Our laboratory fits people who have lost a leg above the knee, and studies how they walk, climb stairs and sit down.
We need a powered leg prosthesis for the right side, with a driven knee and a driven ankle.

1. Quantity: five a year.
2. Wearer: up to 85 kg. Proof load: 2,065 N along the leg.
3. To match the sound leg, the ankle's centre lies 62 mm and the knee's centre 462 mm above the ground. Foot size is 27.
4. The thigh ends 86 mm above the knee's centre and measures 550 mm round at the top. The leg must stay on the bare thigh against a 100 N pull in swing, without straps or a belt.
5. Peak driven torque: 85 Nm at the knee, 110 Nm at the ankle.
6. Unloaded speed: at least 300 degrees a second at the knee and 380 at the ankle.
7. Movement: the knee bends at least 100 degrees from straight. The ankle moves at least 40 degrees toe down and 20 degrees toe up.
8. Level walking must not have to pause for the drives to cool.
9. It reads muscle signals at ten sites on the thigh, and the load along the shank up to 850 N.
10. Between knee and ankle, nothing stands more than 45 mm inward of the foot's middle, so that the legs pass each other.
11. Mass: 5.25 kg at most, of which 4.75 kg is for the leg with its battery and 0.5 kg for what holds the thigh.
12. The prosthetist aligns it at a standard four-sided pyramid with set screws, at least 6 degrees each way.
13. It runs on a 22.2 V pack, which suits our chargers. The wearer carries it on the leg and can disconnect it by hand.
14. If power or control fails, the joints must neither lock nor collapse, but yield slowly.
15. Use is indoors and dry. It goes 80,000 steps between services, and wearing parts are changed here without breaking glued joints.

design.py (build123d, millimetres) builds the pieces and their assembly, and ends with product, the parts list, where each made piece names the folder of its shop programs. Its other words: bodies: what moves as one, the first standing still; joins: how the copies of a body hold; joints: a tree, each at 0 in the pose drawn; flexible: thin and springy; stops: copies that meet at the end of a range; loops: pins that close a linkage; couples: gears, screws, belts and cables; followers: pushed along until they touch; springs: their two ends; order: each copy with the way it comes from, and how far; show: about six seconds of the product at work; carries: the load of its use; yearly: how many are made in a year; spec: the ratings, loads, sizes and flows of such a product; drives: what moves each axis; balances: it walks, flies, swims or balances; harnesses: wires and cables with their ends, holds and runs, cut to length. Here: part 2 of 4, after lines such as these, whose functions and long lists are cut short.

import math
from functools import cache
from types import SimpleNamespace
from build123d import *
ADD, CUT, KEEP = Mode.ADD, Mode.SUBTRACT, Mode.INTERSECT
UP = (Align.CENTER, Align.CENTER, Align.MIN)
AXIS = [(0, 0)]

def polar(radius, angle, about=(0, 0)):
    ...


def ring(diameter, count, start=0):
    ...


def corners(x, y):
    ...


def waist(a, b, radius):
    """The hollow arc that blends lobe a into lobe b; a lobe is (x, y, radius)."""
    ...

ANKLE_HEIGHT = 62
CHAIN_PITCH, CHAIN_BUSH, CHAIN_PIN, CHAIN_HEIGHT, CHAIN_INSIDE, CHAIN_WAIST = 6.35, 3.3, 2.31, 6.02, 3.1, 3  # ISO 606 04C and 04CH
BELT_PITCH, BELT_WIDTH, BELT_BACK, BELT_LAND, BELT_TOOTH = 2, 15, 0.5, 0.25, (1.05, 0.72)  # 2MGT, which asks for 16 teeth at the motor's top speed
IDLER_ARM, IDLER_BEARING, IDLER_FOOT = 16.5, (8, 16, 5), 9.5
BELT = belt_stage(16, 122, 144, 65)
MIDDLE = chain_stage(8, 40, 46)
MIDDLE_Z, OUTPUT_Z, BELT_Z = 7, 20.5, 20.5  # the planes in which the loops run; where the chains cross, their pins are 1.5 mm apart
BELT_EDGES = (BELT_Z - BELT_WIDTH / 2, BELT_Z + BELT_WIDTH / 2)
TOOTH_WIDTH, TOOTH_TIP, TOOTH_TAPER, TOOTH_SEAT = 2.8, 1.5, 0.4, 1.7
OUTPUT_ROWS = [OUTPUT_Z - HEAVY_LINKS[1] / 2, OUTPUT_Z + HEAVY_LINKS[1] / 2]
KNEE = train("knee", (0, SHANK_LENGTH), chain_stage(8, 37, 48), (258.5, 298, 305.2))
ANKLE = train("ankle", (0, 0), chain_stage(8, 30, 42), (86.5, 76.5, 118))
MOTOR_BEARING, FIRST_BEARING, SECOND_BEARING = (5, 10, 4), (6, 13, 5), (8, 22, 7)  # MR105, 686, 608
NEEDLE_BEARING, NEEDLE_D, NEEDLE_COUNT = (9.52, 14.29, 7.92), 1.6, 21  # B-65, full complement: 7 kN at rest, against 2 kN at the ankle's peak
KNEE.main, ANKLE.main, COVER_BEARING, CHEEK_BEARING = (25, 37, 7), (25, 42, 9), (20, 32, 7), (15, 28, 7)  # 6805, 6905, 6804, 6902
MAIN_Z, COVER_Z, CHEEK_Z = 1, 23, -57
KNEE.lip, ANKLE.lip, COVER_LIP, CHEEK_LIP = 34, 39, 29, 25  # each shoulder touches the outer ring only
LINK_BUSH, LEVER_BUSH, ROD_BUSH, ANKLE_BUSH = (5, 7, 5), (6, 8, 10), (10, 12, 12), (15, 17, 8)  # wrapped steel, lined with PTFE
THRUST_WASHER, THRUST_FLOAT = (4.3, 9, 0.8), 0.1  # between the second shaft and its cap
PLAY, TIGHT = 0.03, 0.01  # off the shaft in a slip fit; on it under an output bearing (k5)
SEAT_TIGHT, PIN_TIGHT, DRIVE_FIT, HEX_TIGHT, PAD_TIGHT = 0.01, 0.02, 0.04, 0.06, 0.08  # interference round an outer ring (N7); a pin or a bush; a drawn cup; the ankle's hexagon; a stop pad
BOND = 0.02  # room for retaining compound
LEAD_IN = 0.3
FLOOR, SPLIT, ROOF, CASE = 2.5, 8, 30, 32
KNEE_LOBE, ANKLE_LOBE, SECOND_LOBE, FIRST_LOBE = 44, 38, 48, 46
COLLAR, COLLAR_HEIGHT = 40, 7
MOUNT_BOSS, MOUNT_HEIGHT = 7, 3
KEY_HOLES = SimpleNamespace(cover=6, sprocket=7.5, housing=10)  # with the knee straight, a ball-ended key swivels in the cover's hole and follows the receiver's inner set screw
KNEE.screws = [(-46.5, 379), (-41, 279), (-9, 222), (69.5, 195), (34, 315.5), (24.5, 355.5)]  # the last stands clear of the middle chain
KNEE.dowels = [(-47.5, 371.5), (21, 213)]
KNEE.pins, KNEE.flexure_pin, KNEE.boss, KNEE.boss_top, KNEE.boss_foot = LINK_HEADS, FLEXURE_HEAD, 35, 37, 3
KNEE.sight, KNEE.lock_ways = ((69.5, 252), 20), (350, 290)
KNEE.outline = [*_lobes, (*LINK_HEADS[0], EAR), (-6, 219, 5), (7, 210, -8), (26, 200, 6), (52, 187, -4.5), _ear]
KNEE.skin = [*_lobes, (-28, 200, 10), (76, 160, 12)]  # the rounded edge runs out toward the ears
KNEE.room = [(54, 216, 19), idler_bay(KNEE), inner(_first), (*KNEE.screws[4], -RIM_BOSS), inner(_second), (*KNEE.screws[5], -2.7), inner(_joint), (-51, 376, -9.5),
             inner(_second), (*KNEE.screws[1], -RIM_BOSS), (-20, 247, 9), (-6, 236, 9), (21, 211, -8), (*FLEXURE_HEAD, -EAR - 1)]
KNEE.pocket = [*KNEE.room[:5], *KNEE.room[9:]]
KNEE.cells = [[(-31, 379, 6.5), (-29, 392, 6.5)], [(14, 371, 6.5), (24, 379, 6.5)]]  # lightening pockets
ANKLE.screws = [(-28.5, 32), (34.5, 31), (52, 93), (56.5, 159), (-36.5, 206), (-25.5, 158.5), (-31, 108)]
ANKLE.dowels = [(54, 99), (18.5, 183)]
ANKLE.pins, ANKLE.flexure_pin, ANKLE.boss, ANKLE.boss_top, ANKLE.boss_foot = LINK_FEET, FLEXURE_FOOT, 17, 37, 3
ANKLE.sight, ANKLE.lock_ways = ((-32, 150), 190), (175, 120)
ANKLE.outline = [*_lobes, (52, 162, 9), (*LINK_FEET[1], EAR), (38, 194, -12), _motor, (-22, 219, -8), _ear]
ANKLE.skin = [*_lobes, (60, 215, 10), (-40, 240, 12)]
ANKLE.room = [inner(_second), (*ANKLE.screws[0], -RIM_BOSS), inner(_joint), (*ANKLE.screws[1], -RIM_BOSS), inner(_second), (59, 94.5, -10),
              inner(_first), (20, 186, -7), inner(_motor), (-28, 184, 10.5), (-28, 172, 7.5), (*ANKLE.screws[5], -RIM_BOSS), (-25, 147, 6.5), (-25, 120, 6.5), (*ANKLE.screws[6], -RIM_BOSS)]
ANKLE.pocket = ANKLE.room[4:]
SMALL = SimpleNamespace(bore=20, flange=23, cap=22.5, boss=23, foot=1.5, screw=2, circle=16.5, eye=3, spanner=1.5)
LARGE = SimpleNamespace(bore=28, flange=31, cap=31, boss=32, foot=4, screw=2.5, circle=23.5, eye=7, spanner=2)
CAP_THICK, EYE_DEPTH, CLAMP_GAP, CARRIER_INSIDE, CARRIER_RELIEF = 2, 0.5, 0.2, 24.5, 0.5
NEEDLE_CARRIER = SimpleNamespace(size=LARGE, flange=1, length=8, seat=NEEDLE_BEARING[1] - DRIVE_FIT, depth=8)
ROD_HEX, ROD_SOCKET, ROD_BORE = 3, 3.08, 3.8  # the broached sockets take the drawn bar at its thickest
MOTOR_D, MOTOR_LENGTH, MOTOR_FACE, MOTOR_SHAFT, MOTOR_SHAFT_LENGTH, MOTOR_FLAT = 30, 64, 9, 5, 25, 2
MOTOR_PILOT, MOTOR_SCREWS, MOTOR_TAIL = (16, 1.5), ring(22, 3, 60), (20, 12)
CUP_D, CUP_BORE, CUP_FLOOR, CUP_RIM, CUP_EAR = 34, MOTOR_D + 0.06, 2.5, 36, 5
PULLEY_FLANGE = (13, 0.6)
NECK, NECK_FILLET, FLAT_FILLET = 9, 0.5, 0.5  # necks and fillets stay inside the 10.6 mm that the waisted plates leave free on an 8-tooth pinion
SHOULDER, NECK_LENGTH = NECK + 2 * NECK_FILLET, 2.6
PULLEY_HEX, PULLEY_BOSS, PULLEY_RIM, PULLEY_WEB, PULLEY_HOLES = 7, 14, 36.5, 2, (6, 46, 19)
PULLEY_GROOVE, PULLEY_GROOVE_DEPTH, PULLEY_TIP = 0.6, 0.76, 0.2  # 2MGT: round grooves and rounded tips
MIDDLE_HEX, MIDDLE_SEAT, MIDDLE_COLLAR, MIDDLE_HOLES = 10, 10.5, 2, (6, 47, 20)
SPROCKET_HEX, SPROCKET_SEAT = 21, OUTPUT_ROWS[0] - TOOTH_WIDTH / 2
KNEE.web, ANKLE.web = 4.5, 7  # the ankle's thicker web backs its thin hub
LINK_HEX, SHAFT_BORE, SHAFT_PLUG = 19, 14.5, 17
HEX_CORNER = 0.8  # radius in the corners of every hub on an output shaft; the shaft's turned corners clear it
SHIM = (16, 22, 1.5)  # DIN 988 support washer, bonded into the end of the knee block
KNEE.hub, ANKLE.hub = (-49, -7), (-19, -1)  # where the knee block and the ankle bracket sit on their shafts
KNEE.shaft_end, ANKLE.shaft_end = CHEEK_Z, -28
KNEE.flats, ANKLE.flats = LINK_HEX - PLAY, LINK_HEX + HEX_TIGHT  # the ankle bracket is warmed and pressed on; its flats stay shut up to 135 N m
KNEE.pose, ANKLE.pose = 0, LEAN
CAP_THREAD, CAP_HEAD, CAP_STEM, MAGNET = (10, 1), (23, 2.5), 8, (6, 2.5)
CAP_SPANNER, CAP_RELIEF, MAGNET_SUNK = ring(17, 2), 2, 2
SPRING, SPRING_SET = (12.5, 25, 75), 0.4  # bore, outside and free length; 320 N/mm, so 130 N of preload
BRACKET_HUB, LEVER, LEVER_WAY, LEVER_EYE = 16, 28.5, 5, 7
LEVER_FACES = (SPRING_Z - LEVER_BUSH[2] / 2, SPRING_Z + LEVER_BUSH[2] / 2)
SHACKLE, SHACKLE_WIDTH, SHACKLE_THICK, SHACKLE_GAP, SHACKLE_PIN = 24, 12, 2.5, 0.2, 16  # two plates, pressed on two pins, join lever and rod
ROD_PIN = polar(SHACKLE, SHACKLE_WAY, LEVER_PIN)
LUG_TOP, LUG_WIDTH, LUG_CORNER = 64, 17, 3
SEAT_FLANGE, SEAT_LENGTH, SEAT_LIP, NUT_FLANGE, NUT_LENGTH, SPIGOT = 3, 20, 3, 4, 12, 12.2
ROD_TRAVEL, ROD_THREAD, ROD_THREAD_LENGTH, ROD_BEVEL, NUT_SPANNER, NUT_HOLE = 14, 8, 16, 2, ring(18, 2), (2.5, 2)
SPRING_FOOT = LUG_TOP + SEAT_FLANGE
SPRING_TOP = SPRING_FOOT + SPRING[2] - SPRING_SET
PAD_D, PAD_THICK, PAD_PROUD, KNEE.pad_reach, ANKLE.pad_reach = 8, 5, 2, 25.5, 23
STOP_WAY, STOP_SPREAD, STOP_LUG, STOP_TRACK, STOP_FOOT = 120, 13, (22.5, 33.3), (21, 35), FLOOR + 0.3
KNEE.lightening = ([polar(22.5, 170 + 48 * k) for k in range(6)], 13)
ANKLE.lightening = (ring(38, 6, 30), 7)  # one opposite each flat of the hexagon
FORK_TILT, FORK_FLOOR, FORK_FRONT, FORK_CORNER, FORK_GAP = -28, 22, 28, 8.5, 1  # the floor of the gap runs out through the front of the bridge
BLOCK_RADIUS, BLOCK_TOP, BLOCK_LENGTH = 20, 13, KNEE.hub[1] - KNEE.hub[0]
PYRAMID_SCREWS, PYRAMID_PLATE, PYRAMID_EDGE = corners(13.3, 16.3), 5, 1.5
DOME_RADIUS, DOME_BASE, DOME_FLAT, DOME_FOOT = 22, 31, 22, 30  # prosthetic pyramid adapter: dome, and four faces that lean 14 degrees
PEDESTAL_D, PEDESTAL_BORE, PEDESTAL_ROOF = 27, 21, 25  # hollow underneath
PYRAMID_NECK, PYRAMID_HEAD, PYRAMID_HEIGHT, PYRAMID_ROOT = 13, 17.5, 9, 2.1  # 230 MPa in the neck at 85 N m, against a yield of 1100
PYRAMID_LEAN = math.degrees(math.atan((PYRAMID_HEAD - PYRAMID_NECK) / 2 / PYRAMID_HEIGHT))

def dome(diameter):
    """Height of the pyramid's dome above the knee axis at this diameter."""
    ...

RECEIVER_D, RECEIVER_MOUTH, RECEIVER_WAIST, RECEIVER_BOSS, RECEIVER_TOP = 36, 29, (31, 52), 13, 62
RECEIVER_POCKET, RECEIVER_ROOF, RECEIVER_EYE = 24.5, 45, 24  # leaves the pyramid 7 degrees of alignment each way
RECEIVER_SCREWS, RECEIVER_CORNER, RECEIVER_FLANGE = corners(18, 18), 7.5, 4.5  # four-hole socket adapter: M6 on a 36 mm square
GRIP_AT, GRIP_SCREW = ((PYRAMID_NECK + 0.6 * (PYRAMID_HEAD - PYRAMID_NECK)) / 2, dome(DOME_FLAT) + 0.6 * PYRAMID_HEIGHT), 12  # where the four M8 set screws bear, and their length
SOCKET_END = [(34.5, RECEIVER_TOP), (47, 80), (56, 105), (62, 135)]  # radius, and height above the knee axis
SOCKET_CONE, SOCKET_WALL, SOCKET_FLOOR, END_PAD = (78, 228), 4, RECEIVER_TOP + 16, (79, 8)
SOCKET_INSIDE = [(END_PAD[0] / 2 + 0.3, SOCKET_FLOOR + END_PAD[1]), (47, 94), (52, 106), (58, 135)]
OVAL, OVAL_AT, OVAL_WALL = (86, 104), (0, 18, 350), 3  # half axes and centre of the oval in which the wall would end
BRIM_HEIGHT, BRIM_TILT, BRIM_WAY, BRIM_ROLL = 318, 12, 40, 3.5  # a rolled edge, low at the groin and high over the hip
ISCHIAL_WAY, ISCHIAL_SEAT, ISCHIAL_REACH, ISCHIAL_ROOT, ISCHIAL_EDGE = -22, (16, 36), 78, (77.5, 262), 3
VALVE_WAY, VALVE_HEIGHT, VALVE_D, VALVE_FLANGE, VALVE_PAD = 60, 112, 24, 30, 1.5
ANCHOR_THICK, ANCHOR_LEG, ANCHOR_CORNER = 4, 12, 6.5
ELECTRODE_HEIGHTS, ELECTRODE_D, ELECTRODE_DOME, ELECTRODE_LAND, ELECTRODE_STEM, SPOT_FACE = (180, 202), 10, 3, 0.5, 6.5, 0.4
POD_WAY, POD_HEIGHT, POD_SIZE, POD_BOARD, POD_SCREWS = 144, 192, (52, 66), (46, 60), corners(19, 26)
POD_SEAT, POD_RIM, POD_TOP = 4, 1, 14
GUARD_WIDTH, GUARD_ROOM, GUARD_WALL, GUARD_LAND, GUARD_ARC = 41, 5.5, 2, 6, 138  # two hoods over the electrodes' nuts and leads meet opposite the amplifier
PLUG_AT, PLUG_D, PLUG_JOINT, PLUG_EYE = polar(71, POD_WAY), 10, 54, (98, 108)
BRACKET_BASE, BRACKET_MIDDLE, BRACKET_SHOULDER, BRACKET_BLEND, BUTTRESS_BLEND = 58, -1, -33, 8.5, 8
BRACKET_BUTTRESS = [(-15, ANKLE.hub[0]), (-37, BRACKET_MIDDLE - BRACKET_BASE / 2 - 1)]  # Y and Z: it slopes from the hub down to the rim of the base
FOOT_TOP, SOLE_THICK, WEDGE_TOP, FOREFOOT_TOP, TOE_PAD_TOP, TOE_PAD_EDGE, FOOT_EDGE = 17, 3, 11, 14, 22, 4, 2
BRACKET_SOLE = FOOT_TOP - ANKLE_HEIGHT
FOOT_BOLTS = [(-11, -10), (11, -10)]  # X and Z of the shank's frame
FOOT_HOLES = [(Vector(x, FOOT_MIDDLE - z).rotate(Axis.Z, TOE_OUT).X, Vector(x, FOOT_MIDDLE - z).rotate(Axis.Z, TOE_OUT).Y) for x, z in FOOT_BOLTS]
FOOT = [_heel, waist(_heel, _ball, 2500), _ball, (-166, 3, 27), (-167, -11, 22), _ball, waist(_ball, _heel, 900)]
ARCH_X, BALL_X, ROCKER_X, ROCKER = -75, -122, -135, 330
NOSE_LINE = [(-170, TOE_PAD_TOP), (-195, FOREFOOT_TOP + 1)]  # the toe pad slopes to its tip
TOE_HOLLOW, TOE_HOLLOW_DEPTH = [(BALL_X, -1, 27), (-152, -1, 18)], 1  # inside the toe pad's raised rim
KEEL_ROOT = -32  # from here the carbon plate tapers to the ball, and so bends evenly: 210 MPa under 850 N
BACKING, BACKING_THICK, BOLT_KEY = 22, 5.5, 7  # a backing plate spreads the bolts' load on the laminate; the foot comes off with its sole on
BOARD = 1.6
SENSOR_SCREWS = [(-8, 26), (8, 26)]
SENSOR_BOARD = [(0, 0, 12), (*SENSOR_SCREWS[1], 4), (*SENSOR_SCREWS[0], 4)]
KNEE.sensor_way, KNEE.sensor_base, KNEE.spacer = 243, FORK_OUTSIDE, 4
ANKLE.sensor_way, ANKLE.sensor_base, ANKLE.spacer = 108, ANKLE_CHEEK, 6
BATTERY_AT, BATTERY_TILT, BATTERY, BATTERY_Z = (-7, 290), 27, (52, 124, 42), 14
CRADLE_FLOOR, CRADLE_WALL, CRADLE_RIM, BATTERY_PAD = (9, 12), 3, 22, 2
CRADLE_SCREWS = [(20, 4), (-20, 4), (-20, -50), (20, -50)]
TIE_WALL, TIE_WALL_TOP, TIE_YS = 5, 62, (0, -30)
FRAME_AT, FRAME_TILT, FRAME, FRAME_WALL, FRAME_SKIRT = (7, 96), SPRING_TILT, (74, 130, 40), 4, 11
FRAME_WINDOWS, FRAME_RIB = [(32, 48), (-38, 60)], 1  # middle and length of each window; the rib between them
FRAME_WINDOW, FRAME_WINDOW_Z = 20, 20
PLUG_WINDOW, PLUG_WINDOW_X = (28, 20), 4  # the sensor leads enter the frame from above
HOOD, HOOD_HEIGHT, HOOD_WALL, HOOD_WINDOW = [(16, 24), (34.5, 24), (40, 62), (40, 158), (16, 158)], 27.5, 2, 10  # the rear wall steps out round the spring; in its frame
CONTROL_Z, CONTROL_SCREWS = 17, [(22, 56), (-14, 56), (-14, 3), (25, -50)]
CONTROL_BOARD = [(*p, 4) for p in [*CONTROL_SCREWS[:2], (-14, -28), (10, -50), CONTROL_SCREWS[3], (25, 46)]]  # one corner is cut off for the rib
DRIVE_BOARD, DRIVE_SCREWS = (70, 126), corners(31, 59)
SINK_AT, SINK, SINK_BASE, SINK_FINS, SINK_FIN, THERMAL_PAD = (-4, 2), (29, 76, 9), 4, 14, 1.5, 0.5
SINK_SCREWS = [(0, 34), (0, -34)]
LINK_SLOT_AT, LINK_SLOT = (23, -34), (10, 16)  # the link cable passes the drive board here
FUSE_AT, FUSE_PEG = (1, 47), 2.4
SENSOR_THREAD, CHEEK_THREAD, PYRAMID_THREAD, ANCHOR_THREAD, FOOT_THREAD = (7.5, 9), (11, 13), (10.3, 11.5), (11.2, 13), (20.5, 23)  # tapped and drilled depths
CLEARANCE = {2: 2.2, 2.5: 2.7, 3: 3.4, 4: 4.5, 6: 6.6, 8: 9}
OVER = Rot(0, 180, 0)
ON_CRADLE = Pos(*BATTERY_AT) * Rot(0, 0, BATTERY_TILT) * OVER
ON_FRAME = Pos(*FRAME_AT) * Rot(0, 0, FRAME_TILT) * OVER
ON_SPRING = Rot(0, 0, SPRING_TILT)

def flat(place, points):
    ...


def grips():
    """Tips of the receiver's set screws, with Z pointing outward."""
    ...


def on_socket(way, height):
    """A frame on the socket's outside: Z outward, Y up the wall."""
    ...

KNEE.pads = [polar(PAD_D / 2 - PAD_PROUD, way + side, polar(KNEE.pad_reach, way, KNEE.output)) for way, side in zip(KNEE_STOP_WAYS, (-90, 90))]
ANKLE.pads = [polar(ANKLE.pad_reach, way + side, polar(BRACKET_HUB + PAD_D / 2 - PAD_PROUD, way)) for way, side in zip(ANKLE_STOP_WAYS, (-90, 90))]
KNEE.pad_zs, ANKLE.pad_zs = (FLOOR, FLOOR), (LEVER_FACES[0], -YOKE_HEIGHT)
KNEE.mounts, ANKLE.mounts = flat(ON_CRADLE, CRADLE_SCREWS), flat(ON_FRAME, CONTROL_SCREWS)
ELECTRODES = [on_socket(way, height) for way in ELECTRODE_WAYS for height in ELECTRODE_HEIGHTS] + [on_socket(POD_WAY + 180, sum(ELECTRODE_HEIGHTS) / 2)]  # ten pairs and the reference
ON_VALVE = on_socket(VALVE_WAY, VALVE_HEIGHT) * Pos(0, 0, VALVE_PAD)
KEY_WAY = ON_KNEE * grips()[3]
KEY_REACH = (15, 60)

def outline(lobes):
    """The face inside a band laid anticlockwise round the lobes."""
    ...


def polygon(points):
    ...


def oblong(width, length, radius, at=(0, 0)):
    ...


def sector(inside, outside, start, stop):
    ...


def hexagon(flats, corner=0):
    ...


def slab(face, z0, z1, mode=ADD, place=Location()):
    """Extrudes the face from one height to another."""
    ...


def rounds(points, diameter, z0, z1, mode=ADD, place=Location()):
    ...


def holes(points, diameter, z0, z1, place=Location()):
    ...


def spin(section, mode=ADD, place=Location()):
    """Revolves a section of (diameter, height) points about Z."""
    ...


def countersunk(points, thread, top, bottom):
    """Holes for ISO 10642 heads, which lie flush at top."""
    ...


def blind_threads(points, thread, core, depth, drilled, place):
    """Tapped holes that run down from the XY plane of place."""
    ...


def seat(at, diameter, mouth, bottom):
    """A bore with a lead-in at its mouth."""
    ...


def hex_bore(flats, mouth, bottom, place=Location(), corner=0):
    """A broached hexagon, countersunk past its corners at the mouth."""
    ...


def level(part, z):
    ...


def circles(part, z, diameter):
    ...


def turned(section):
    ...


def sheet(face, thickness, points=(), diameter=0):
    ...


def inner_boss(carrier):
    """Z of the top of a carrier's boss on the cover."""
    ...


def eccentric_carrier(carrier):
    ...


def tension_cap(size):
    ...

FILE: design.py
def make_needle_carrier():
    return eccentric_carrier(NEEDLE_CARRIER)


def make_small_cap():
    return tension_cap(SMALL)


def make_large_cap():
    return tension_cap(LARGE)


CUP_MOUTH, CUP_TOP = -COLLAR_HEIGHT - 2, MOTOR_FACE + CUP_FLOOR
CUP_SPIGOT = [(0, CUP_MOUTH), (CUP_D - PLAY - 2 * LEAD_IN, CUP_MOUTH), (CUP_D - PLAY, CUP_MOUTH + LEAD_IN), (CUP_D - PLAY, FLOOR)]
IDLER_POST = IDLER_BEARING[0] - BOND


def make_motor_cup():
    post = [(IDLER_ARM, 0)]
    with BuildPart() as cup:
        spin([*CUP_SPIGOT, (0, FLOOR)])
        slab(outline([(0, 0, CUP_RIM / 2), (IDLER_ARM, 0, CUP_EAR)]), FLOOR, CUP_TOP)
        rounds(post, IDLER_FOOT, CUP_TOP, BELT_EDGES[0])
        rounds(post, IDLER_POST, *BELT_EDGES)
        chamfer(level(cup, BELT_EDGES[1]), LEAD_IN)
        seat((0, 0), CUP_BORE, CUP_MOUTH, MOTOR_FACE)
        holes(AXIS, MOTOR_PILOT[0], MOTOR_FACE, CUP_TOP)
        countersunk(MOTOR_SCREWS, 3, CUP_TOP, MOTOR_FACE)
    return cup.part


# ================================================================ Shafts and wheels
def tip_diameter(teeth):
    return CHAIN_PITCH / math.sin(math.pi / teeth) + 2 * TOOTH_TIP - 8 / teeth


def row_section(teeth, z):
    """One row of teeth as turned: it narrows toward the tips."""
    tip, half = tip_diameter(teeth), TOOTH_WIDTH / 2
    return [(tip - 4, z - half), (tip, z - half + TOOTH_TAPER), (tip, z + half - TOOTH_TAPER), (tip - 4, z + half)]


def cut_teeth(teeth, z0, z1, start=0):
    """ISO 606 tooth gaps, the first one at the angle start."""
    pitch_radius, opening = CHAIN_PITCH / 2 / math.sin(math.pi / teeth), 30 + 90 / teeth
    root = polar(TOOTH_SEAT, 90 + opening, (pitch_radius, 0))
    bend = polar(CHAIN_PITCH, 90 + opening, root)
    flank = [polar(CHAIN_PITCH, opening - 90 + turn, bend) for turn in (0, 15, 30)]
    with BuildSketch() as gap:
        with BuildLine():
            ThreePointArc(root, (pitch_radius - TOOTH_SEAT, 0), (root[0], -root[1]))
            for side in (1, -1):
                ThreePointArc(*[(x, side * y) for x, y in flank])
                Line((flank[2][0], side * flank[2][1]), (pitch_radius + 4, 0))
        make_face()
    extrude([gap.face().moved(Pos(0, 0, z0) * Rot(0, 0, start + 360 * k / teeth)) for k in range(teeth)], amount=z1 - z0, dir=(0, 0, 1), mode=CUT)


def cut_flats(flats, start, shoulder, radius=0):
    """A hexagon on a shaft, which may run out in a radius at its shoulder."""
    with BuildPart(mode=Mode.PRIVATE) as cutter:
        slab(oblong(60, 60, 1) - hexagon(flats), *sorted([start, shoulder]))
        if radius:
            fillet([e for e in level(cutter, shoulder) if math.hypot(e.center().X, e.center().Y) < flats], radius)
    add(cutter.part, mode=CUT)


def toothed(teeth):
    """The outline of a timing pulley, with a groove on X."""
    outside = teeth * BELT_PITCH / 2 / math.pi - BELT_LAND
    hollow, tip = outside - PULLEY_GROOVE_DEPTH + PULLEY_GROOVE, outside - PULLEY_TIP
    beside = 2 * math.degrees(math.asin((PULLEY_GROOVE + PULLEY_TIP) / 2 / tip))
    return outline([(*polar(reach, 360 * k / teeth + way), radius) for k in range(teeth)
                    for reach, way, radius in [(tip, -beside, PULLEY_TIP), (hollow, 0, -PULLEY_GROOVE), (tip, beside, PULLEY_TIP)]])


def end(diameter, z, way):
    """A shaft's chamfered end; way is -1 at its lower end and 1 at its upper."""
    return [(diameter, z - way * LEAD_IN), (diameter - 2 * LEAD_IN, z)][::way]


PULLEY_D, PULLEY_FACES = 2 * (BELT.r2 - BELT_LAND), (BELT_EDGES[0] - 0.5, BELT_EDGES[1] + 0.5)
PULLEY_SEAT = PULLEY_FACES[0]
_low, _high, _outer, _d = FLOOR - SECOND_BEARING[2], CARRIER_INSIDE + FIRST_BEARING[2], SECOND_BEARING[0] - BOND, FIRST_BEARING[0] - BOND
FIRST_SHAFT = [(0, _low), *end(_outer, _low, -1), (_outer, FLOOR), (SHOULDER, FLOOR),
               (SHOULDER, MIDDLE_Z - TOOTH_WIDTH / 2), *row_section(MIDDLE.small, MIDDLE_Z), (SHOULDER, MIDDLE_Z + TOOTH_WIDTH / 2),
               (SHOULDER, PULLEY_SEAT), (7.9, PULLEY_SEAT), *end(7.9, CARRIER_INSIDE - CLAMP_GAP, 1), (_d, CARRIER_INSIDE - CLAMP_GAP), *end(_d, _high, 1), (0, _high)]
_high, _d, _race = inner_boss(NEEDLE_CARRIER) - THRUST_WASHER[2] - THRUST_FLOAT, NEEDLE_BEARING[0], ROOF - NEEDLE_CARRIER.flange - 0.4
SECOND_SHAFT = [(0, _low), *end(_outer, _low, -1), (_outer, FLOOR + CLAMP_GAP), *end(11.3, FLOOR + CLAMP_GAP, -1), (11.3, MIDDLE_SEAT),
                (13, MIDDLE_SEAT), (13, MIDDLE_SEAT + MIDDLE_COLLAR), (SHOULDER, MIDDLE_SEAT + MIDDLE_COLLAR),
                *[p for z in OUTPUT_ROWS for p in [(SHOULDER, z - TOOTH_WIDTH / 2), *row_section(8, z), (SHOULDER, z + TOOTH_WIDTH / 2)]],
                (SHOULDER, _race), (_d, _race), *end(_d, _high, 1), (0, _high)]
_faces = [z + side * TOOTH_WIDTH / 2 for z in [MIDDLE_Z, *OUTPUT_ROWS] for side in (-1, 1)]
FIRST_NECKS = [(_faces[0] - NECK_LENGTH, _faces[0]), (_faces[1], _faces[1] + NECK_LENGTH)]
SECOND_NECKS = [(MIDDLE_SEAT + MIDDLE_COLLAR, _faces[2]), (_faces[3], _faces[4]), (_faces[5], _faces[5] + NECK_LENGTH)]
FIRST_FLATS, SECOND_FLATS = (PULLEY_HEX - PLAY, CARRIER_INSIDE, PULLEY_SEAT), (MIDDLE_HEX - PLAY, FLOOR, MIDDLE_SEAT)
MIDDLE_SPROCKET = [(0, FLOOR), (14, FLOOR), (14, FLOOR + 0.6), (20, FLOOR + 0.6), (20, MIDDLE_Z - TOOTH_WIDTH / 2), *row_section(MIDDLE.large, MIDDLE_Z),
                   (20, MIDDLE_Z + TOOTH_WIDTH / 2), (20, MIDDLE_SEAT), (0, MIDDLE_SEAT)]


def pinion_shaft(section, necks, rows, flats):
    with BuildPart() as shaft:
        spin(section)
        with BuildSketch(Plane.XZ):
            for z0, z1 in necks:
                with Locations((NECK / 2, z0)):
                    RectangleRounded(NECK, z1 - z0, NECK_FILLET, align=Align.MIN)
        revolve(axis=Axis.Z, mode=CUT)
        cut_teeth(8, rows[0] - 2, rows[-1] + 2)
        cut_flats(*flats, FLAT_FILLET)
        holes(AXIS, ROD_BORE, section[0][1], section[-1][1])
    return shaft.part


def make_first_shaft():
    return pinion_shaft(FIRST_SHAFT, FIRST_NECKS, [MIDDLE_Z], FIRST_FLATS)


def make_second_shaft():
    return pinion_shaft(SECOND_SHAFT, SECOND_NECKS, OUTPUT_ROWS, SECOND_FLATS)


def make_middle_sprocket():
    count, circle, diameter = MIDDLE_HOLES
    with BuildPart() as wheel:
        spin(MIDDLE_SPROCKET)
        cut_teeth(MIDDLE.large, MIDDLE_Z - 2, MIDDLE_Z + 2)
        holes(ring(circle, count), diameter, FLOOR, MIDDLE_SEAT)
        hex_bore(MIDDLE_HEX, MIDDLE_SEAT, FLOOR)
    return wheel.part


def make_large_pulley():
    (low, high), (count, circle, diameter) = PULLEY_FACES, PULLEY_HOLES
    web = (BELT_Z - PULLEY_WEB / 2, BELT_Z + PULLEY_WEB / 2)
    with BuildPart() as pulley:
        rounds(AXIS, 2 * PULLEY_RIM, *web)
        rounds(AXIS, PULLEY_BOSS, low, CARRIER_INSIDE - 0.6)
        rounds(AXIS, SHOULDER, low, CARRIER_INSIDE)
        holes(ring(circle, count), diameter, *web)
        hex_bore(PULLEY_HEX, low, high)
        slab(Face(toothed(BELT.large).outer_wire(), [Wire.make_circle(PULLEY_RIM)]), low, high)
    return pulley.part


def sprocket_section(t):
    groove, top = 2 * t.last.r2 - CHAIN_HEIGHT - 1, OUTPUT_ROWS[1] + TOOTH_WIDTH / 2
    return [(0, SPROCKET_SEAT), *row_section(t.last.large, OUTPUT_ROWS[0]), (groove, OUTPUT_ROWS[0] + TOOTH_WIDTH / 2), (groove, OUTPUT_ROWS[1] - TOOTH_WIDTH / 2),
            *row_section(t.last.large, OUTPUT_ROWS[1]), (0, top)]


def output_sprocket(t):
    with BuildPart() as wheel:
        spin(sprocket_section(t))
        holes(AXIS, round(2 * t.last.r2) - 12, SPROCKET_SEAT + t.web, ROOF)
        rounds(AXIS, 27.5, SPROCKET_SEAT, COVER_Z - THRUST_FLOAT)
        cut_teeth(t.last.large, SPROCKET_SEAT - 1, ROOF, t.output_turn - t.pose)
        hex_bore(SPROCKET_HEX, SPROCKET_SEAT, ROOF, corner=HEX_CORNER)
        holes(*t.lightening, SPROCKET_SEAT, ROOF)
        if t is KNEE:
            slab(sector(*STOP_LUG, STOP_WAY - STOP_SPREAD, STOP_WAY + STOP_SPREAD), STOP_FOOT, SPROCKET_SEAT)
            holes(AXIS, KEY_HOLES.sprocket, *KEY_REACH, Pos(*t.output).inverse() * KEY_WAY)
    return wheel.part


def make_knee_sprocket():
    return output_sprocket(KNEE)


def make_ankle_sprocket():
    return output_sprocket(ANKLE)


def shaft_section(t):
    """The outside of an output shaft. The knee's ends a little short, so that the magnet cap clamps what sits on it. A cone leads the hub onto its hexagon."""
    main, journal, tail = t.main[0] + TIGHT, CHEEK_BEARING[0] - BOND, COVER_BEARING[0] - BOND
    low, cheek, tip, cone = (t.shaft_end + CLAMP_GAP, t.hub[0] + 1, journal + 1, 5) if t is KNEE else (t.shaft_end, t.hub[0], LINK_HEX - 1, 2)
    start = [*end(journal, low, -1), (journal, cheek), (tip, cheek), (21.5, cheek + cone)]
    return [(0, low), *start, (21.5, t.hub[1]), *end(main, t.hub[1], -1), (main, MAIN_Z + t.main[2]), (28, MAIN_Z + t.main[2]), (28, SPROCKET_SEAT), (23.8, SPROCKET_SEAT),
            *end(23.8, COVER_Z - CLAMP_GAP, 1), (tail, COVER_Z - CLAMP_GAP), *end(tail, ROOF, 1), (0, ROOF)]


def output_shaft(t):
    with BuildPart() as shaft:
        spin(shaft_section(t))
        cut_flats(t.flats, t.hub[0] - 2, t.hub[1])
        cut_flats(SPROCKET_HEX - PLAY, COVER_Z, SPROCKET_SEAT)
        holes(AXIS, CAP_THREAD[0] - CAP_THREAD[1], t.shaft_end, ROOF)
        holes(AXIS, CAP_THREAD[0], t.shaft_end, t.shaft_end + CAP_STEM + 2)
        holes(AXIS, SHAFT_BORE, t.shaft_end + SHAFT_PLUG, ROOF)
    return shaft.part


def make_knee_shaft():
    return output_shaft(KNEE)


def make_ankle_shaft():
    return output_shaft(ANKLE)


MAGNET_CAP = [(0, -CAP_STEM), (CAP_THREAD[0] - 1.4, -CAP_STEM), (CAP_THREAD[0], 0.7 - CAP_STEM), (CAP_THREAD[0], -CAP_RELIEF), (CAP_THREAD[0] - 1.5, -CAP_RELIEF), (CAP_THREAD[0] - 1.5, 0),
              (CAP_HEAD[0], 0), *end(*CAP_HEAD, 1), (0, CAP_HEAD[1])]


def make_magnet_cap():
    with BuildPart() as cap:
        spin(MAGNET_CAP)
        holes(AXIS, MAGNET[0] + 0.1, CAP_HEAD[1] - MAGNET_SUNK, CAP_HEAD[1])
        holes(CAP_SPANNER, 2.5, 1, CAP_HEAD[1])
    return cap.part


# ================================================================ Ankle spring: Z along the rod, from the height of the ankle axis
ROD_SHOULDER, ROD_TOP = LUG_TOP + SEAT_LENGTH - SEAT_LIP, SPRING_TOP + NUT_FLANGE
_eye, _stem = ROD_PIN[1], ROD_BUSH[0] - BOND
SPRING_ROD = [(0, _eye - LEVER_EYE), (2 * (LEVER_EYE - ROD_BEVEL / 2), _eye - LEVER_EYE), (2 * LEVER_EYE, _eye - LEVER_EYE + ROD_BEVEL / 2), (2 * LEVER_EYE, _eye + LEVER_EYE - ROD_BEVEL),
              (_stem, _eye + LEVER_EYE), *end(_stem, ROD_SHOULDER, 1), (ROD_THREAD, ROD_SHOULDER), (ROD_THREAD, ROD_TOP - 1), (ROD_THREAD - 2, ROD_TOP), (0, ROD_TOP)]
SPRING_SEAT = [(0, LUG_TOP), (SPRING[1], LUG_TOP), (SPRING[1], SPRING_FOOT), (SPIGOT, SPRING_FOOT), *end(SPIGOT, LUG_TOP + SEAT_LENGTH, 1), (0, LUG_TOP + SEAT_LENGTH)]
SPRING_NUT = [(0, ROD_TOP - NUT_LENGTH), *end(SPIGOT, ROD_TOP - NUT_LENGTH, -1), (SPIGOT, SPRING_TOP), (SPRING[1], SPRING_TOP), *end(SPRING[1], ROD_TOP, 1), (0, ROD_TOP)]
SEAT_BORES = (ROD_THREAD + 0.2, ROD_BUSH[0] + 0.1)


def make_spring_rod():
    with BuildPart() as rod:
        spin(SPRING_ROD)
        slab(oblong(4 * LEVER_EYE, LEVER_BUSH[2], 1), 0, ROD_TOP, KEEP)
        holes([(0, ROD_PIN[1])], LEVER_BUSH[1], -LEVER_EYE, LEVER_EYE, Rot(90, 0, 0))
    return rod.part


def make_spring_seat():
    """It stands on the lug, until the rod's shoulder lifts it by its lip."""
    with BuildPart() as cup:
        spin(SPRING_SEAT)
        holes(AXIS, SEAT_BORES[0], LUG_TOP, ROD_TOP)
        holes(AXIS, SEAT_BORES[1], LUG_TOP, ROD_SHOULDER)
    return cup.part


def make_spring_nut():
    with BuildPart() as nut:
        spin(SPRING_NUT)
        holes(AXIS, ROD_THREAD, LUG_TOP, ROD_TOP)
        holes(NUT_SPANNER, NUT_HOLE[0], ROD_TOP - NUT_HOLE[1], ROD_TOP)
    return nut.part


def make_shackle_plate():
    eyes = [(0, 0), (SHACKLE, 0)]
    return sheet(outline([(*p, SHACKLE_WIDTH / 2) for p in eyes]), SHACKLE_THICK, eyes, LEVER_BUSH[0] - PIN_TIGHT)


# ================================================================ Thigh link: origin on the knee axis, Z up the thigh, X to the rear
def make_knee_block():
    across = Rot(90, 0, 0)
    with BuildPart() as block:
        with BuildSketch(Plane.XZ):
            Circle(BLOCK_RADIUS)
            Rectangle(2 * BLOCK_RADIUS, BLOCK_RADIUS, align=(Align.CENTER, Align.MIN))
        extrude(amount=BLOCK_LENGTH / 2, both=True)
        split(bisect_by=Plane.XY.offset(BLOCK_TOP), keep=Keep.BOTTOM)
        hex_bore(LINK_HEX, BLOCK_LENGTH / 2, -BLOCK_LENGTH / 2, across, corner=HEX_CORNER)
        holes(AXIS, SHIM[1] + 0.2, -BLOCK_LENGTH / 2, SHIM[2] - FORK_GAP - BLOCK_LENGTH / 2, across)
        blind_threads(PYRAMID_SCREWS, 4, 3.3, *PYRAMID_THREAD, Pos(0, 0, BLOCK_TOP))
    return block.part


def pyramid_flank():
    """The room beside one face of the pyramid, seen along that face, with the radius at its root."""
    foot = (PYRAMID_NECK / 2, dome(DOME_FLAT))
    above = polar(2 * PYRAMID_HEIGHT, 90 - PYRAMID_LEAN, foot)
    room = polygon([foot, (DOME_BASE, foot[1]), (DOME_BASE, above[1]), above])
    return room.fillet_2d(PYRAMID_ROOT, room.vertices().sort_by(Axis.X)[:1])


def make_pyramid():
    plate, top = BLOCK_TOP + PYRAMID_PLATE, dome(DOME_FLAT) + PYRAMID_HEIGHT
    with BuildPart() as pyramid:
        slab(polygon(corners(BLOCK_RADIUS, BLOCK_LENGTH / 2)), BLOCK_TOP, plate)
        fillet(ShapeList(level(pyramid, plate)).filter_by(Axis.Y), PYRAMID_EDGE)
        with BuildSketch(Plane.XZ):
            with BuildLine():
                RadiusArc((DOME_BASE / 2, DOME_FOOT), (DOME_FLAT / 2, dome(DOME_FLAT)), -DOME_RADIUS)
                Polyline((DOME_FLAT / 2, dome(DOME_FLAT)), (DOME_FLAT / 2, top), (0, top), (0, plate), (PEDESTAL_D / 2, plate), (DOME_BASE / 2, DOME_FOOT))
            make_face()
        revolve(axis=Axis.Z)
        fillet(circles(pyramid, plate, PEDESTAL_D), PYRAMID_EDGE)
        for way in (0, 90, 180, 270):
            slab(pyramid_flank(), -DOME_BASE, DOME_BASE, CUT, Rot(0, 0, way) * Rot(90, 0, 0))
        holes(AXIS, PEDESTAL_BORE, BLOCK_TOP, PEDESTAL_ROOF)
        countersunk(PYRAMID_SCREWS, 4, plate, BLOCK_TOP)
    return pyramid.part


def ischial_seat(brim):
    """A shelf on the brim, which runs out into the wall below."""
    with BuildPart() as shelf:
        with BuildSketch(Plane(Rot(0, 0, ISCHIAL_WAY) * Pos(ISCHIAL_ROOT[0], 0, ISCHIAL_ROOT[1]))):
            Ellipse(1.5, 7)
        with BuildSketch(brim.offset(BRIM_ROLL + 1)):
            with Locations((ISCHIAL_REACH, 0)):
                Ellipse(*ISCHIAL_SEAT)
        loft()
        fillet(shelf.faces().sort_by(Axis.Z)[-1].edges(), ISCHIAL_EDGE)
    return shelf.part


def make_socket():
    slope, (radius, height) = Vector(SOCKET_CONE) - Vector(SOCKET_END[-1]), SOCKET_CONE
    top = Plane(Pos(0, 0, BRIM_HEIGHT) * Rot(0, 0, BRIM_WAY) * Rot(BRIM_TILT, 0, 0) * Rot(0, 0, ISCHIAL_WAY - BRIM_WAY))
    with BuildPart() as socket:
        with BuildSketch(Plane.XZ):
            with BuildLine():
                Spline(*SOCKET_END, tangents=[(1, 1), slope])
                Polyline(SOCKET_END[-1], SOCKET_CONE, (0, height), (0, RECEIVER_TOP), SOCKET_END[0])
            make_face()
        revolve(axis=Axis.Z)
        with BuildSketch(Plane.XY.offset(height)):
            Circle(radius)
        with BuildSketch(Plane(OVAL_AT)):
            Ellipse(*OVAL)
        loft()
        split(bisect_by=top, keep=Keep.BOTTOM)
        brim = socket.faces().sort_by(Axis.Z)[-1].outer_wire()
        pod = on_socket(POD_WAY, POD_HEIGHT)
        slab(oblong(*POD_SIZE, 5), -8, POD_RIM, ADD, pod)
        rounds(POD_SCREWS, 8, POD_RIM, POD_SEAT, ADD, pod)
        holes(POD_SCREWS, 4, POD_SEAT - 5.5, POD_SEAT, pod)
        slab(outline([(*PLUG_AT, 7), (*polar(44, POD_WAY), 5)]), *PLUG_EYE)  # holds the lead's in-line socket
        holes([PLUG_AT], PLUG_D - 1.7, *PLUG_EYE)
        rounds(AXIS, VALVE_FLANGE + 2, -9, 0, ADD, ON_VALVE)
        holes(AXIS, VALVE_D + 0.3, -12, 0, ON_VALVE)
        with BuildSketch(Plane.XZ):
            with BuildLine():
                Spline(*SOCKET_INSIDE, tangents=[(3, 2), slope])
                Polyline(SOCKET_INSIDE[-1], (radius - SOCKET_WALL, height), (0, height), (0, SOCKET_FLOOR), (SOCKET_INSIDE[0][0], SOCKET_FLOOR), SOCKET_INSIDE[0])
            make_face()
        revolve(axis=Axis.Z, mode=CUT)
        with BuildSketch(Plane.XY.offset(height)):
            Circle(radius - SOCKET_WALL)
        with BuildSketch(Plane(OVAL_AT)):
            Ellipse(OVAL[0] - OVAL_WALL, OVAL[1] - OVAL_WALL)
        loft(mode=CUT)
        with BuildSketch(Plane(brim @ 0, z_dir=brim % 0)):
            Circle(BRIM_ROLL)
        sweep(path=brim)
        add(ischial_seat(top))
        slab(four_holed(ANCHOR_CORNER + 0.2), SOCKET_FLOOR - ANCHOR_THICK, SOCKET_FLOOR, CUT)
        holes(RECEIVER_SCREWS, ANCHOR_LEG + 0.3, RECEIVER_TOP, SOCKET_FLOOR)
        port = turned([(0, 1), (10, 1), (10, -SPOT_FACE), (CLEARANCE[3], -SPOT_FACE), (CLEARANCE[3], SPOT_FACE - SOCKET_WALL),
                       (ELECTRODE_D + 1, SPOT_FACE - SOCKET_WALL), (ELECTRODE_D + 1, -SOCKET_WALL - 1), (0, -SOCKET_WALL - 1)])
        add([port.moved(place) for place in ELECTRODES], mode=CUT)
    return socket.part


def four_holed(corner):
    return outline([(*p, corner) for p in RECEIVER_SCREWS])


def make_socket_anchor():
    """Bonded airtight into the socket's floor. Its legs stand on the receiver, so the screws clamp metal only, and their holes are blind."""
    with BuildPart() as anchor:
        slab(four_holed(ANCHOR_CORNER), SOCKET_FLOOR - ANCHOR_THICK, SOCKET_FLOOR)
        rounds(RECEIVER_SCREWS, ANCHOR_LEG, RECEIVER_TOP, SOCKET_FLOOR)
        blind_threads(RECEIVER_SCREWS, 6, 5, *ANCHOR_THREAD, Pos(0, 0, RECEIVER_TOP) * OVER)
    return anchor.part

def make_end_pad():
    """Cushions the end of the thigh."""
    return make_sleeve(0, END_PAD[0], 0, END_PAD[1])


def make_electrode_guard():
    with BuildPart() as guard:
        with BuildSketch(Plane(on_socket(0, sum(ELECTRODE_HEIGHTS) / 2) * Plane.YZ.location)):
            RectangleRounded(GUARD_WIDTH + 2 * GUARD_WALL, 2 * (GUARD_ROOM + GUARD_WALL), 2 * GUARD_WALL)
            RectangleRounded(GUARD_WIDTH + 2 * GUARD_LAND, 2 * GUARD_WALL, GUARD_WALL / 2)
            RectangleRounded(GUARD_WIDTH, 2 * GUARD_ROOM, GUARD_WALL, mode=CUT)
            split(bisect_by=Plane.XZ, keep=Keep.BOTTOM)
        revolve(axis=Axis.Z, revolution_arc=GUARD_ARC)
    return guard.part


ELECTRODE_RADIUS = (ELECTRODE_D ** 2 / 4 + (ELECTRODE_DOME - ELECTRODE_LAND) ** 2) / (2 * (ELECTRODE_DOME - ELECTRODE_LAND))


def make_electrode():
    """A polished dome on an M3 stem."""
    with BuildPart() as electrode:
        with BuildSketch(Plane.XZ):
            with BuildLine():
                RadiusArc((0, -ELECTRODE_DOME), (ELECTRODE_D / 2, -ELECTRODE_LAND), -ELECTRODE_RADIUS)
                Polyline((ELECTRODE_D / 2, -ELECTRODE_LAND), (ELECTRODE_D / 2, 0), (0, 0), (0, -ELECTRODE_DOME))
            make_face()
        revolve(axis=Axis.Z)
        rounds(AXIS, 3, 0, ELECTRODE_STEM)
        chamfer(level(electrode, ELECTRODE_STEM), LEAD_IN)
    return electrode.part


def make_amplifier_lid():
    with BuildPart() as lid:
        slab(oblong(*POD_SIZE, 5), POD_RIM, POD_TOP)
        fillet(level(lid, POD_TOP), 2)
        slab(oblong(POD_SIZE[0] - 4, POD_SIZE[1] - 4, 3), POD_RIM, POD_TOP - 2, CUT)
        rounds(POD_SCREWS, 7, POD_SEAT + BOARD, POD_TOP - 2)
        countersunk(POD_SCREWS, 3, POD_TOP, POD_SEAT)
        slab(oblong(60, 22, 1), POD_RIM, POD_TOP - 3, CUT)  # the electrode plugs, left and right
        slab(oblong(13, 10, 1, (0, -POD_SIZE[1] / 2)), POD_RIM, POD_TOP - 3, CUT)  # the lead's plug
    return lid.part


# ================================================================ Foot link
def make_ankle_bracket():
    half = BRACKET_BASE / 2 + 1
    side = [(BRACKET_HUB, 0), (BRACKET_HUB, BRACKET_SHOULDER), (half, BRACKET_SHOULDER - 3), (half, BRACKET_SOLE)]
    sole = Pos(0, BRACKET_SOLE, 0) * Rot(90, 0, 0)
    with BuildPart() as bracket:
        with BuildSketch(Plane.XY.offset(BRACKET_MIDDLE)) as profile:
            Polygon(*side[::-1], *[(-x, y) for x, y in side], align=None)
            fillet([v for v in profile.vertices() if abs(v.Y - BRACKET_SHOULDER) < 0.01], BRACKET_BLEND)
            Circle(BRACKET_HUB)
        extrude(amount=half, both=True)
        rounds([(0, BRACKET_MIDDLE)], BRACKET_BASE, -ANKLE_HEIGHT, 0, KEEP, sole)
        holes(AXIS, 2 * ANKLE_LOBE + 2, ANKLE.hub[1], CASE)  # the gear case turns in this saddle
        outside = polygon([*BRACKET_BUTTRESS, *[(2 * BRACKET_HUB, z) for _, z in BRACKET_BUTTRESS[::-1]]])
        slab(outside.fillet_2d(BUTTRESS_BLEND, outside.vertices().sort_by_distance(BRACKET_BUTTRESS[0])[:1]), -half, half, CUT, Plane.YZ.location)
        eye, armpit = polar(LEVER, LEVER_WAY), (BRACKET_HUB + BRACKET_BLEND, -BRACKET_HUB, -BRACKET_BLEND)
        slab(outline([(0, 0, BRACKET_HUB), (0, -BRACKET_HUB, BRACKET_HUB), armpit, (*eye, LEVER_EYE)]), *LEVER_FACES)  # the spring's lever
        seat(eye, LEVER_BUSH[1], *LEVER_FACES[::-1])
        hex_bore(LINK_HEX, *ANKLE.hub[::-1], corner=HEX_CORNER)
        blind_threads(FOOT_BOLTS, 8, 6.8, *FOOT_THREAD, sole)
    return bracket.part


def under_foot(z):
    """Side view of the room under a surface that lies at z and turns up toward the toe."""
    radius, centre = ROCKER + SOLE_THICK - z, (ROCKER_X, ROCKER + SOLE_THICK)
    toe = polar(radius, 255, centre)
    with BuildSketch(Plane.XZ) as side:
        with BuildLine():
            RadiusArc(toe, (ROCKER_X, z), -radius)
            Polyline((ROCKER_X, z), (100, z), (100, -5), (toe[0], -5), toe)
        make_face()
    return side.sketch


WEDGE_LINE = [(100, WEDGE_TOP), (ARCH_X, WEDGE_TOP), (BALL_X - 4, SOLE_THICK)]
INSTEP_LINE = [(100, FOOT_TOP), (KEEL_ROOT, FOOT_TOP), (BALL_X, FOREFOOT_TOP), (-200, FOREFOOT_TOP)]
SIDE_VIEW = Rot(90, 0, 0)


def make_foot_plate():
    """A carbon and epoxy spring."""
    with BuildPart() as plate:
        slab(outline(FOOT), WEDGE_TOP, FOOT_TOP)
        fillet(level(plate, FOOT_TOP), FOOT_EDGE)
        slab(polygon([*INSTEP_LINE, (-200, 30), (100, 30)]), -50, 50, CUT, SIDE_VIEW)
        holes(FOOT_HOLES, CLEARANCE[8], WEDGE_TOP, FOOT_TOP)
    return plate.part


def backing(width):
    return outline([(*p, width / 2) for p in FOOT_HOLES])


def make_backing_plate():
    with BuildPart() as plate:
        slab(backing(BACKING), WEDGE_TOP - BACKING_THICK, WEDGE_TOP)
        countersunk(FOOT_HOLES, 8, WEDGE_TOP - BACKING_THICK, WEDGE_TOP)
    return plate.part


def make_forefoot_cushion():
    with BuildPart() as cushion:
        slab(outline(FOOT), SOLE_THICK, WEDGE_TOP)
        extrude(under_foot(SOLE_THICK), amount=50, both=True, mode=CUT)
        slab(polygon([*WEDGE_LINE, (100, SOLE_THICK)]), -50, 50, CUT, SIDE_VIEW)
        split(bisect_by=Plane.YZ.offset(ARCH_X - 6), keep=Keep.BOTTOM)
    return cushion.part


def make_heel_wedge():
    with BuildPart() as wedge:
        slab(outline(FOOT), SOLE_THICK, WEDGE_TOP)
        slab(polygon([*WEDGE_LINE, (100, SOLE_THICK)]), -50, 50, KEEP, SIDE_VIEW)
        split(bisect_by=Plane.YZ.offset(BALL_X + 2))
        slab(backing(BACKING + 1), 0, WEDGE_TOP, CUT)
    return wedge.part


def make_sole():
    with BuildPart() as sole:
        slab(outline(FOOT), 0, FOOT_TOP)
        extrude(under_foot(SOLE_THICK), amount=50, both=True, mode=KEEP)
        extrude(under_foot(0), amount=50, both=True, mode=CUT)
        holes(FOOT_HOLES, BOLT_KEY, 0, SOLE_THICK)
    return sole.part


def make_toe_pad():
    with BuildPart() as pad:
        slab(outline(FOOT), FOREFOOT_TOP, TOE_PAD_TOP)
        fillet(level(pad, TOE_PAD_TOP), TOE_PAD_EDGE)
        split(bisect_by=Plane.YZ.offset(BALL_X), keep=Keep.BOTTOM)
        slab(polygon([*NOSE_LINE, (NOSE_LINE[1][0], TOE_PAD_TOP)]), -50, 50, CUT, SIDE_VIEW)
        slab(outline(TOE_HOLLOW), TOE_PAD_TOP - TOE_HOLLOW_DEPTH, TOE_PAD_TOP, CUT)
    return pad.part


def make_stop_pad():
    return turned([(0, 0), (PAD_D, 0), (PAD_D, PAD_THICK), (0, PAD_THICK)])


# ================================================================ Battery cradle, board frame and boards
def make_battery_cradle():
    width, length = BATTERY[0] + 1, BATTERY[1] + 1
    with BuildPart() as cradle:
        slab(oblong(width + 2 * CRADLE_WALL, length + 2 * CRADLE_WALL, 5), CRADLE_FLOOR[0], CRADLE_RIM)
        middle = -(width + TIE_WALL) / 2  # the harness is tied through two slots in this wall
        slab(oblong(TIE_WALL, TIE_YS[0] - TIE_YS[1] + 12, 1, (middle, sum(TIE_YS) / 2)), CRADLE_FLOOR[0], TIE_WALL_TOP)
        for y in TIE_YS:
            slab(oblong(2 * TIE_WALL, 6, 1, (middle, y)), TIE_WALL_TOP - 7, TIE_WALL_TOP - 4, CUT)
        slab(oblong(width, length, 2), CRADLE_FLOOR[1], 60, CUT)
        rounds(CRADLE_SCREWS, 9, MOUNT_HEIGHT, CRADLE_FLOOR[0])
        countersunk(CRADLE_SCREWS, 3, CRADLE_FLOOR[1], MOUNT_HEIGHT)
        holes(flat(ON_CRADLE.inverse(), [KNEE.first_seat, KNEE.second_seat]), LARGE.bore, *CRADLE_FLOOR)
    return cradle.part


def make_battery_pad():
    return sheet(oblong(BATTERY[0] - 2, BATTERY[1] - 2, 3), BATTERY_PAD)


def make_board_frame():
    width, length, height = FRAME
    on_spring = ON_FRAME.inverse() * ON_SPRING
    with BuildPart() as frame:
        slab(outline([(*p, 2 + HOOD_WALL) for p in HOOD]), -HOOD_HEIGHT - HOOD_WALL, -MOUNT_HEIGHT, ADD, on_spring)
        fillet(level(frame, HOOD_HEIGHT + HOOD_WALL), HOOD_WALL)
        slab(oblong(width, length + FRAME_SKIRT, 5, (0, -FRAME_SKIRT / 2)), MOUNT_HEIGHT, height)
        slab(oblong(width + 8, 7, 2, (0, FRAME_RIB)), MOUNT_HEIGHT, height)
        slab(oblong(width - 2 * FRAME_WALL, length - 2 * FRAME_WALL, 2), 0, height, CUT)
        slab(oblong(width - 2 * FRAME_WALL, 40, 2, (0, -length / 2 - 20)), 0, height, CUT)
        slab(oblong(width - 2 * FRAME_WALL, 40, 2, (0, -length / 2)), 0, height - 3, CUT)  # the rib, the cheek and the angle sensor's lead pass here
        rounds(DRIVE_SCREWS, 9, height - 12, height)
        holes(DRIVE_SCREWS, 4, height - 7, height)
        for room in (HOOD, [*HOOD[1::-1], *[(x, 0) for x, _ in HOOD[:2]]]):
            slab(outline([(*p, 2) for p in room]), -HOOD_HEIGHT, 0, CUT, on_spring)
        for side, window, z in [(1, FRAME_WINDOW, FRAME_WINDOW_Z), (-1, HOOD_WINDOW, HOOD_HEIGHT - HOOD_WINDOW)]:
            with BuildSketch(Plane.YZ):
                for middle, size in FRAME_WINDOWS:
                    with Locations((middle, z)):
                        RectangleRounded(size, window, 0.3 * window)
            extrude(amount=side * width, mode=CUT)
        slab(oblong(*PLUG_WINDOW, 3, (PLUG_WINDOW_X, FRAME_WINDOW_Z + 1)), -length, 0, CUT, SIDE_VIEW)
        for screw in CONTROL_SCREWS:
            wall = (screw[0], length / 2 - FRAME_WALL) if screw == CONTROL_SCREWS[1] else (width / 2 - FRAME_WALL, screw[1])
            slab(outline([(*screw, 4), (*wall, 3.5)]), MOUNT_HEIGHT, CONTROL_Z - 7)
        rounds(CONTROL_SCREWS, 8, MOUNT_HEIGHT, CONTROL_Z)
        holes(CONTROL_SCREWS, CLEARANCE[3], 0, CONTROL_Z)
    return frame.part


def make_heat_sink():
    width, length, height = SINK
    with BuildPart() as sink:
        Box(width, length, SINK_BASE, align=UP)
        with GridLocations(0, 3 * SINK_FIN, 1, SINK_FINS):
            Box(width, SINK_FIN, height, align=UP)
        holes(SINK_SCREWS, 3, 0, SINK_BASE)
    return sink.part


def make_thermal_pad():
    return sheet(oblong(*SINK[:2], 1), THERMAL_PAD, SINK_SCREWS, CLEARANCE[3])


def make_drive_board():
    with BuildPart() as board:
        slab(oblong(*DRIVE_BOARD, 4), 0, BOARD)
        holes([*DRIVE_SCREWS, *flat(Pos(*SINK_AT), SINK_SCREWS)], 3.2, 0, BOARD)
        slab(oblong(*LINK_SLOT, 3, LINK_SLOT_AT), 0, BOARD, CUT)
        holes([FUSE_AT], FUSE_PEG, 0, BOARD)
    return board.part


def make_control_board():
    return sheet(outline(CONTROL_BOARD), BOARD, CONTROL_SCREWS, 3.2)


def make_angle_board():
    return sheet(outline(SENSOR_BOARD), BOARD, SENSOR_SCREWS, 3.2)


def make_amplifier_board():
    return sheet(oblong(*POD_BOARD, 3), BOARD, POD_SCREWS, 3.2)


# ================================================================ Bought parts
def on_chain(loop, s):
    """The point s pitches along a chain, clockwise from where it leaves the small wheel, which turns about the origin."""
    wrap = loop.large * loop.top / 180
    s %= loop.pitches
    if s < loop.run:
        return polar(s * CHAIN_PITCH, loop.top - 90, polar(loop.r1, loop.top))
    if s < loop.run + wrap:
        return polar(loop.r2, loop.top - (s - loop.run) * 360 / loop.large, (loop.span, 0))
    s -= 2 * loop.run + wrap
    if s < 0:
        return polar(-s * CHAIN_PITCH, 90 - loop.top, polar(loop.r1, -loop.top))
    return polar(loop.r1, -loop.top - s * 360 / loop.small)


def make_chain(loop, phase, rows, links):
    inner_link, outer_link, width = links
    pins = [on_chain(loop, k + phase) for k in range(loop.pitches)]
    eyes = [(*pin, CHAIN_HEIGHT / 2) for pin in pins]
    plates = [outline([a, waist(a, b, CHAIN_WAIST), b, waist(b, a, CHAIN_WAIST)]) for a, b in zip(eyes, eyes[1:] + eyes[:1])]
    inner_plates = [(z + side * CHAIN_INSIDE / 2, z + side * inner_link / 2) for z in rows for side in (1, -1)]
    faces = [rows[0] - outer_link / 2, *[z + side * (inner_link + 0.1) / 2 for z in rows for side in (-1, 1)], rows[-1] + outer_link / 2]
    with BuildPart() as chain:
        rounds(pins, CHAIN_PIN, rows[0] - width / 2, rows[-1] + width / 2)
        for z in rows:
            rounds(pins, CHAIN_BUSH, z - CHAIN_INSIDE / 2, z + CHAIN_INSIDE / 2)
        for some, layers in [(plates[::2], inner_plates), (plates[1::2], zip(faces[::2], faces[1::2]))]:
            for z0, z1 in layers:
                extrude([plate.moved(Pos(0, 0, z0)) for plate in some], amount=z1 - z0, dir=(0, 0, 1), clean=False)
    return chain.part


def on_belt(s, depth):
    """The point s mm along the belt from where it meets the large pulley, and depth inside its cords."""
    s %= BELT.pitches * BELT_PITCH
    for leg in BELT.legs:
        if s <= leg.arc + leg.run:
            break
        s -= leg.arc + leg.run
    way = leg.meets + math.degrees(min(s, leg.arc) / leg.wheel[2])
    return polar(max(0, s - leg.arc), way + 90, polar(leg.wheel[2] - depth, way, leg.wheel))


def make_belt():
    width, height = BELT_TOOTH
    teeth = [[on_belt((k + KNEE.belt_phase) * BELT_PITCH + along, BELT_LAND + depth - 0.03) for along, depth in [(-width / 2, 0), (0, height), (width / 2, 0)]] for k in range(BELT.pitches)]
    with BuildLine() as inside:
        for tooth, following in zip(teeth, teeth[1:] + teeth[:1]):
            ThreePointArc(*tooth)
            Line(tooth[2], following[0])
    back = outline([(*leg.wheel[:2], leg.wheel[2] + BELT_BACK) for leg in BELT.legs])
    return sheet(Face(back.outer_wire(), [inside.wire()]), BELT_WIDTH)


def motor_shaft(diameter):
    """The section of the motor's shaft along its flat."""
    with BuildSketch() as section:
        Circle(diameter / 2)
        split(bisect_by=Plane.YZ.offset(MOTOR_FLAT + (diameter - MOTOR_SHAFT) / 2), keep=Keep.BOTTOM)
    return section.face()


def make_motor_pulley():
    (low, high), (flange, thick) = PULLEY_FACES, PULLEY_FLANGE
    with BuildPart() as pulley:
        slab(toothed(BELT.small), low, high)
        rounds(AXIS, flange, low - thick, low)
        rounds(AXIS, flange, high, high + thick)
        slab(motor_shaft(MOTOR_SHAFT), 0, CASE, CUT)
    return pulley.part


def make_receiver():
    rim, flange = dome(RECEIVER_MOUTH), RECEIVER_TOP - RECEIVER_FLANGE
    with BuildPart() as receiver:
        with BuildSketch(Plane.XZ):
            with BuildLine():
                side = Spline((RECEIVER_MOUTH / 2 + 1.5, rim), (RECEIVER_D / 2, GRIP_AT[1] + 2), (RECEIVER_WAIST[0] / 2, RECEIVER_WAIST[1]), (RECEIVER_D / 2, flange))
                Polyline(side @ 1, (0, flange), (0, rim), side @ 0)
            make_face()
        revolve(axis=Axis.Z)
        slab(four_holed(RECEIVER_CORNER), flange, RECEIVER_TOP)
        for grip in grips():
            rounds(AXIS, RECEIVER_BOSS, 0, GRIP_SCREW, ADD, grip)
            holes(AXIS, 8, 0, GRIP_SCREW, grip)
        with Locations((0, 0, dome(0) - DOME_RADIUS)):
            Sphere(DOME_RADIUS, mode=CUT)
        slab(oblong(RECEIVER_POCKET, RECEIVER_POCKET, 7), 0, RECEIVER_ROOF, CUT)
        holes(AXIS, RECEIVER_EYE, RECEIVER_ROOF, RECEIVER_TOP)
        countersunk(RECEIVER_SCREWS, 6, flange, RECEIVER_TOP)
    return receiver.part
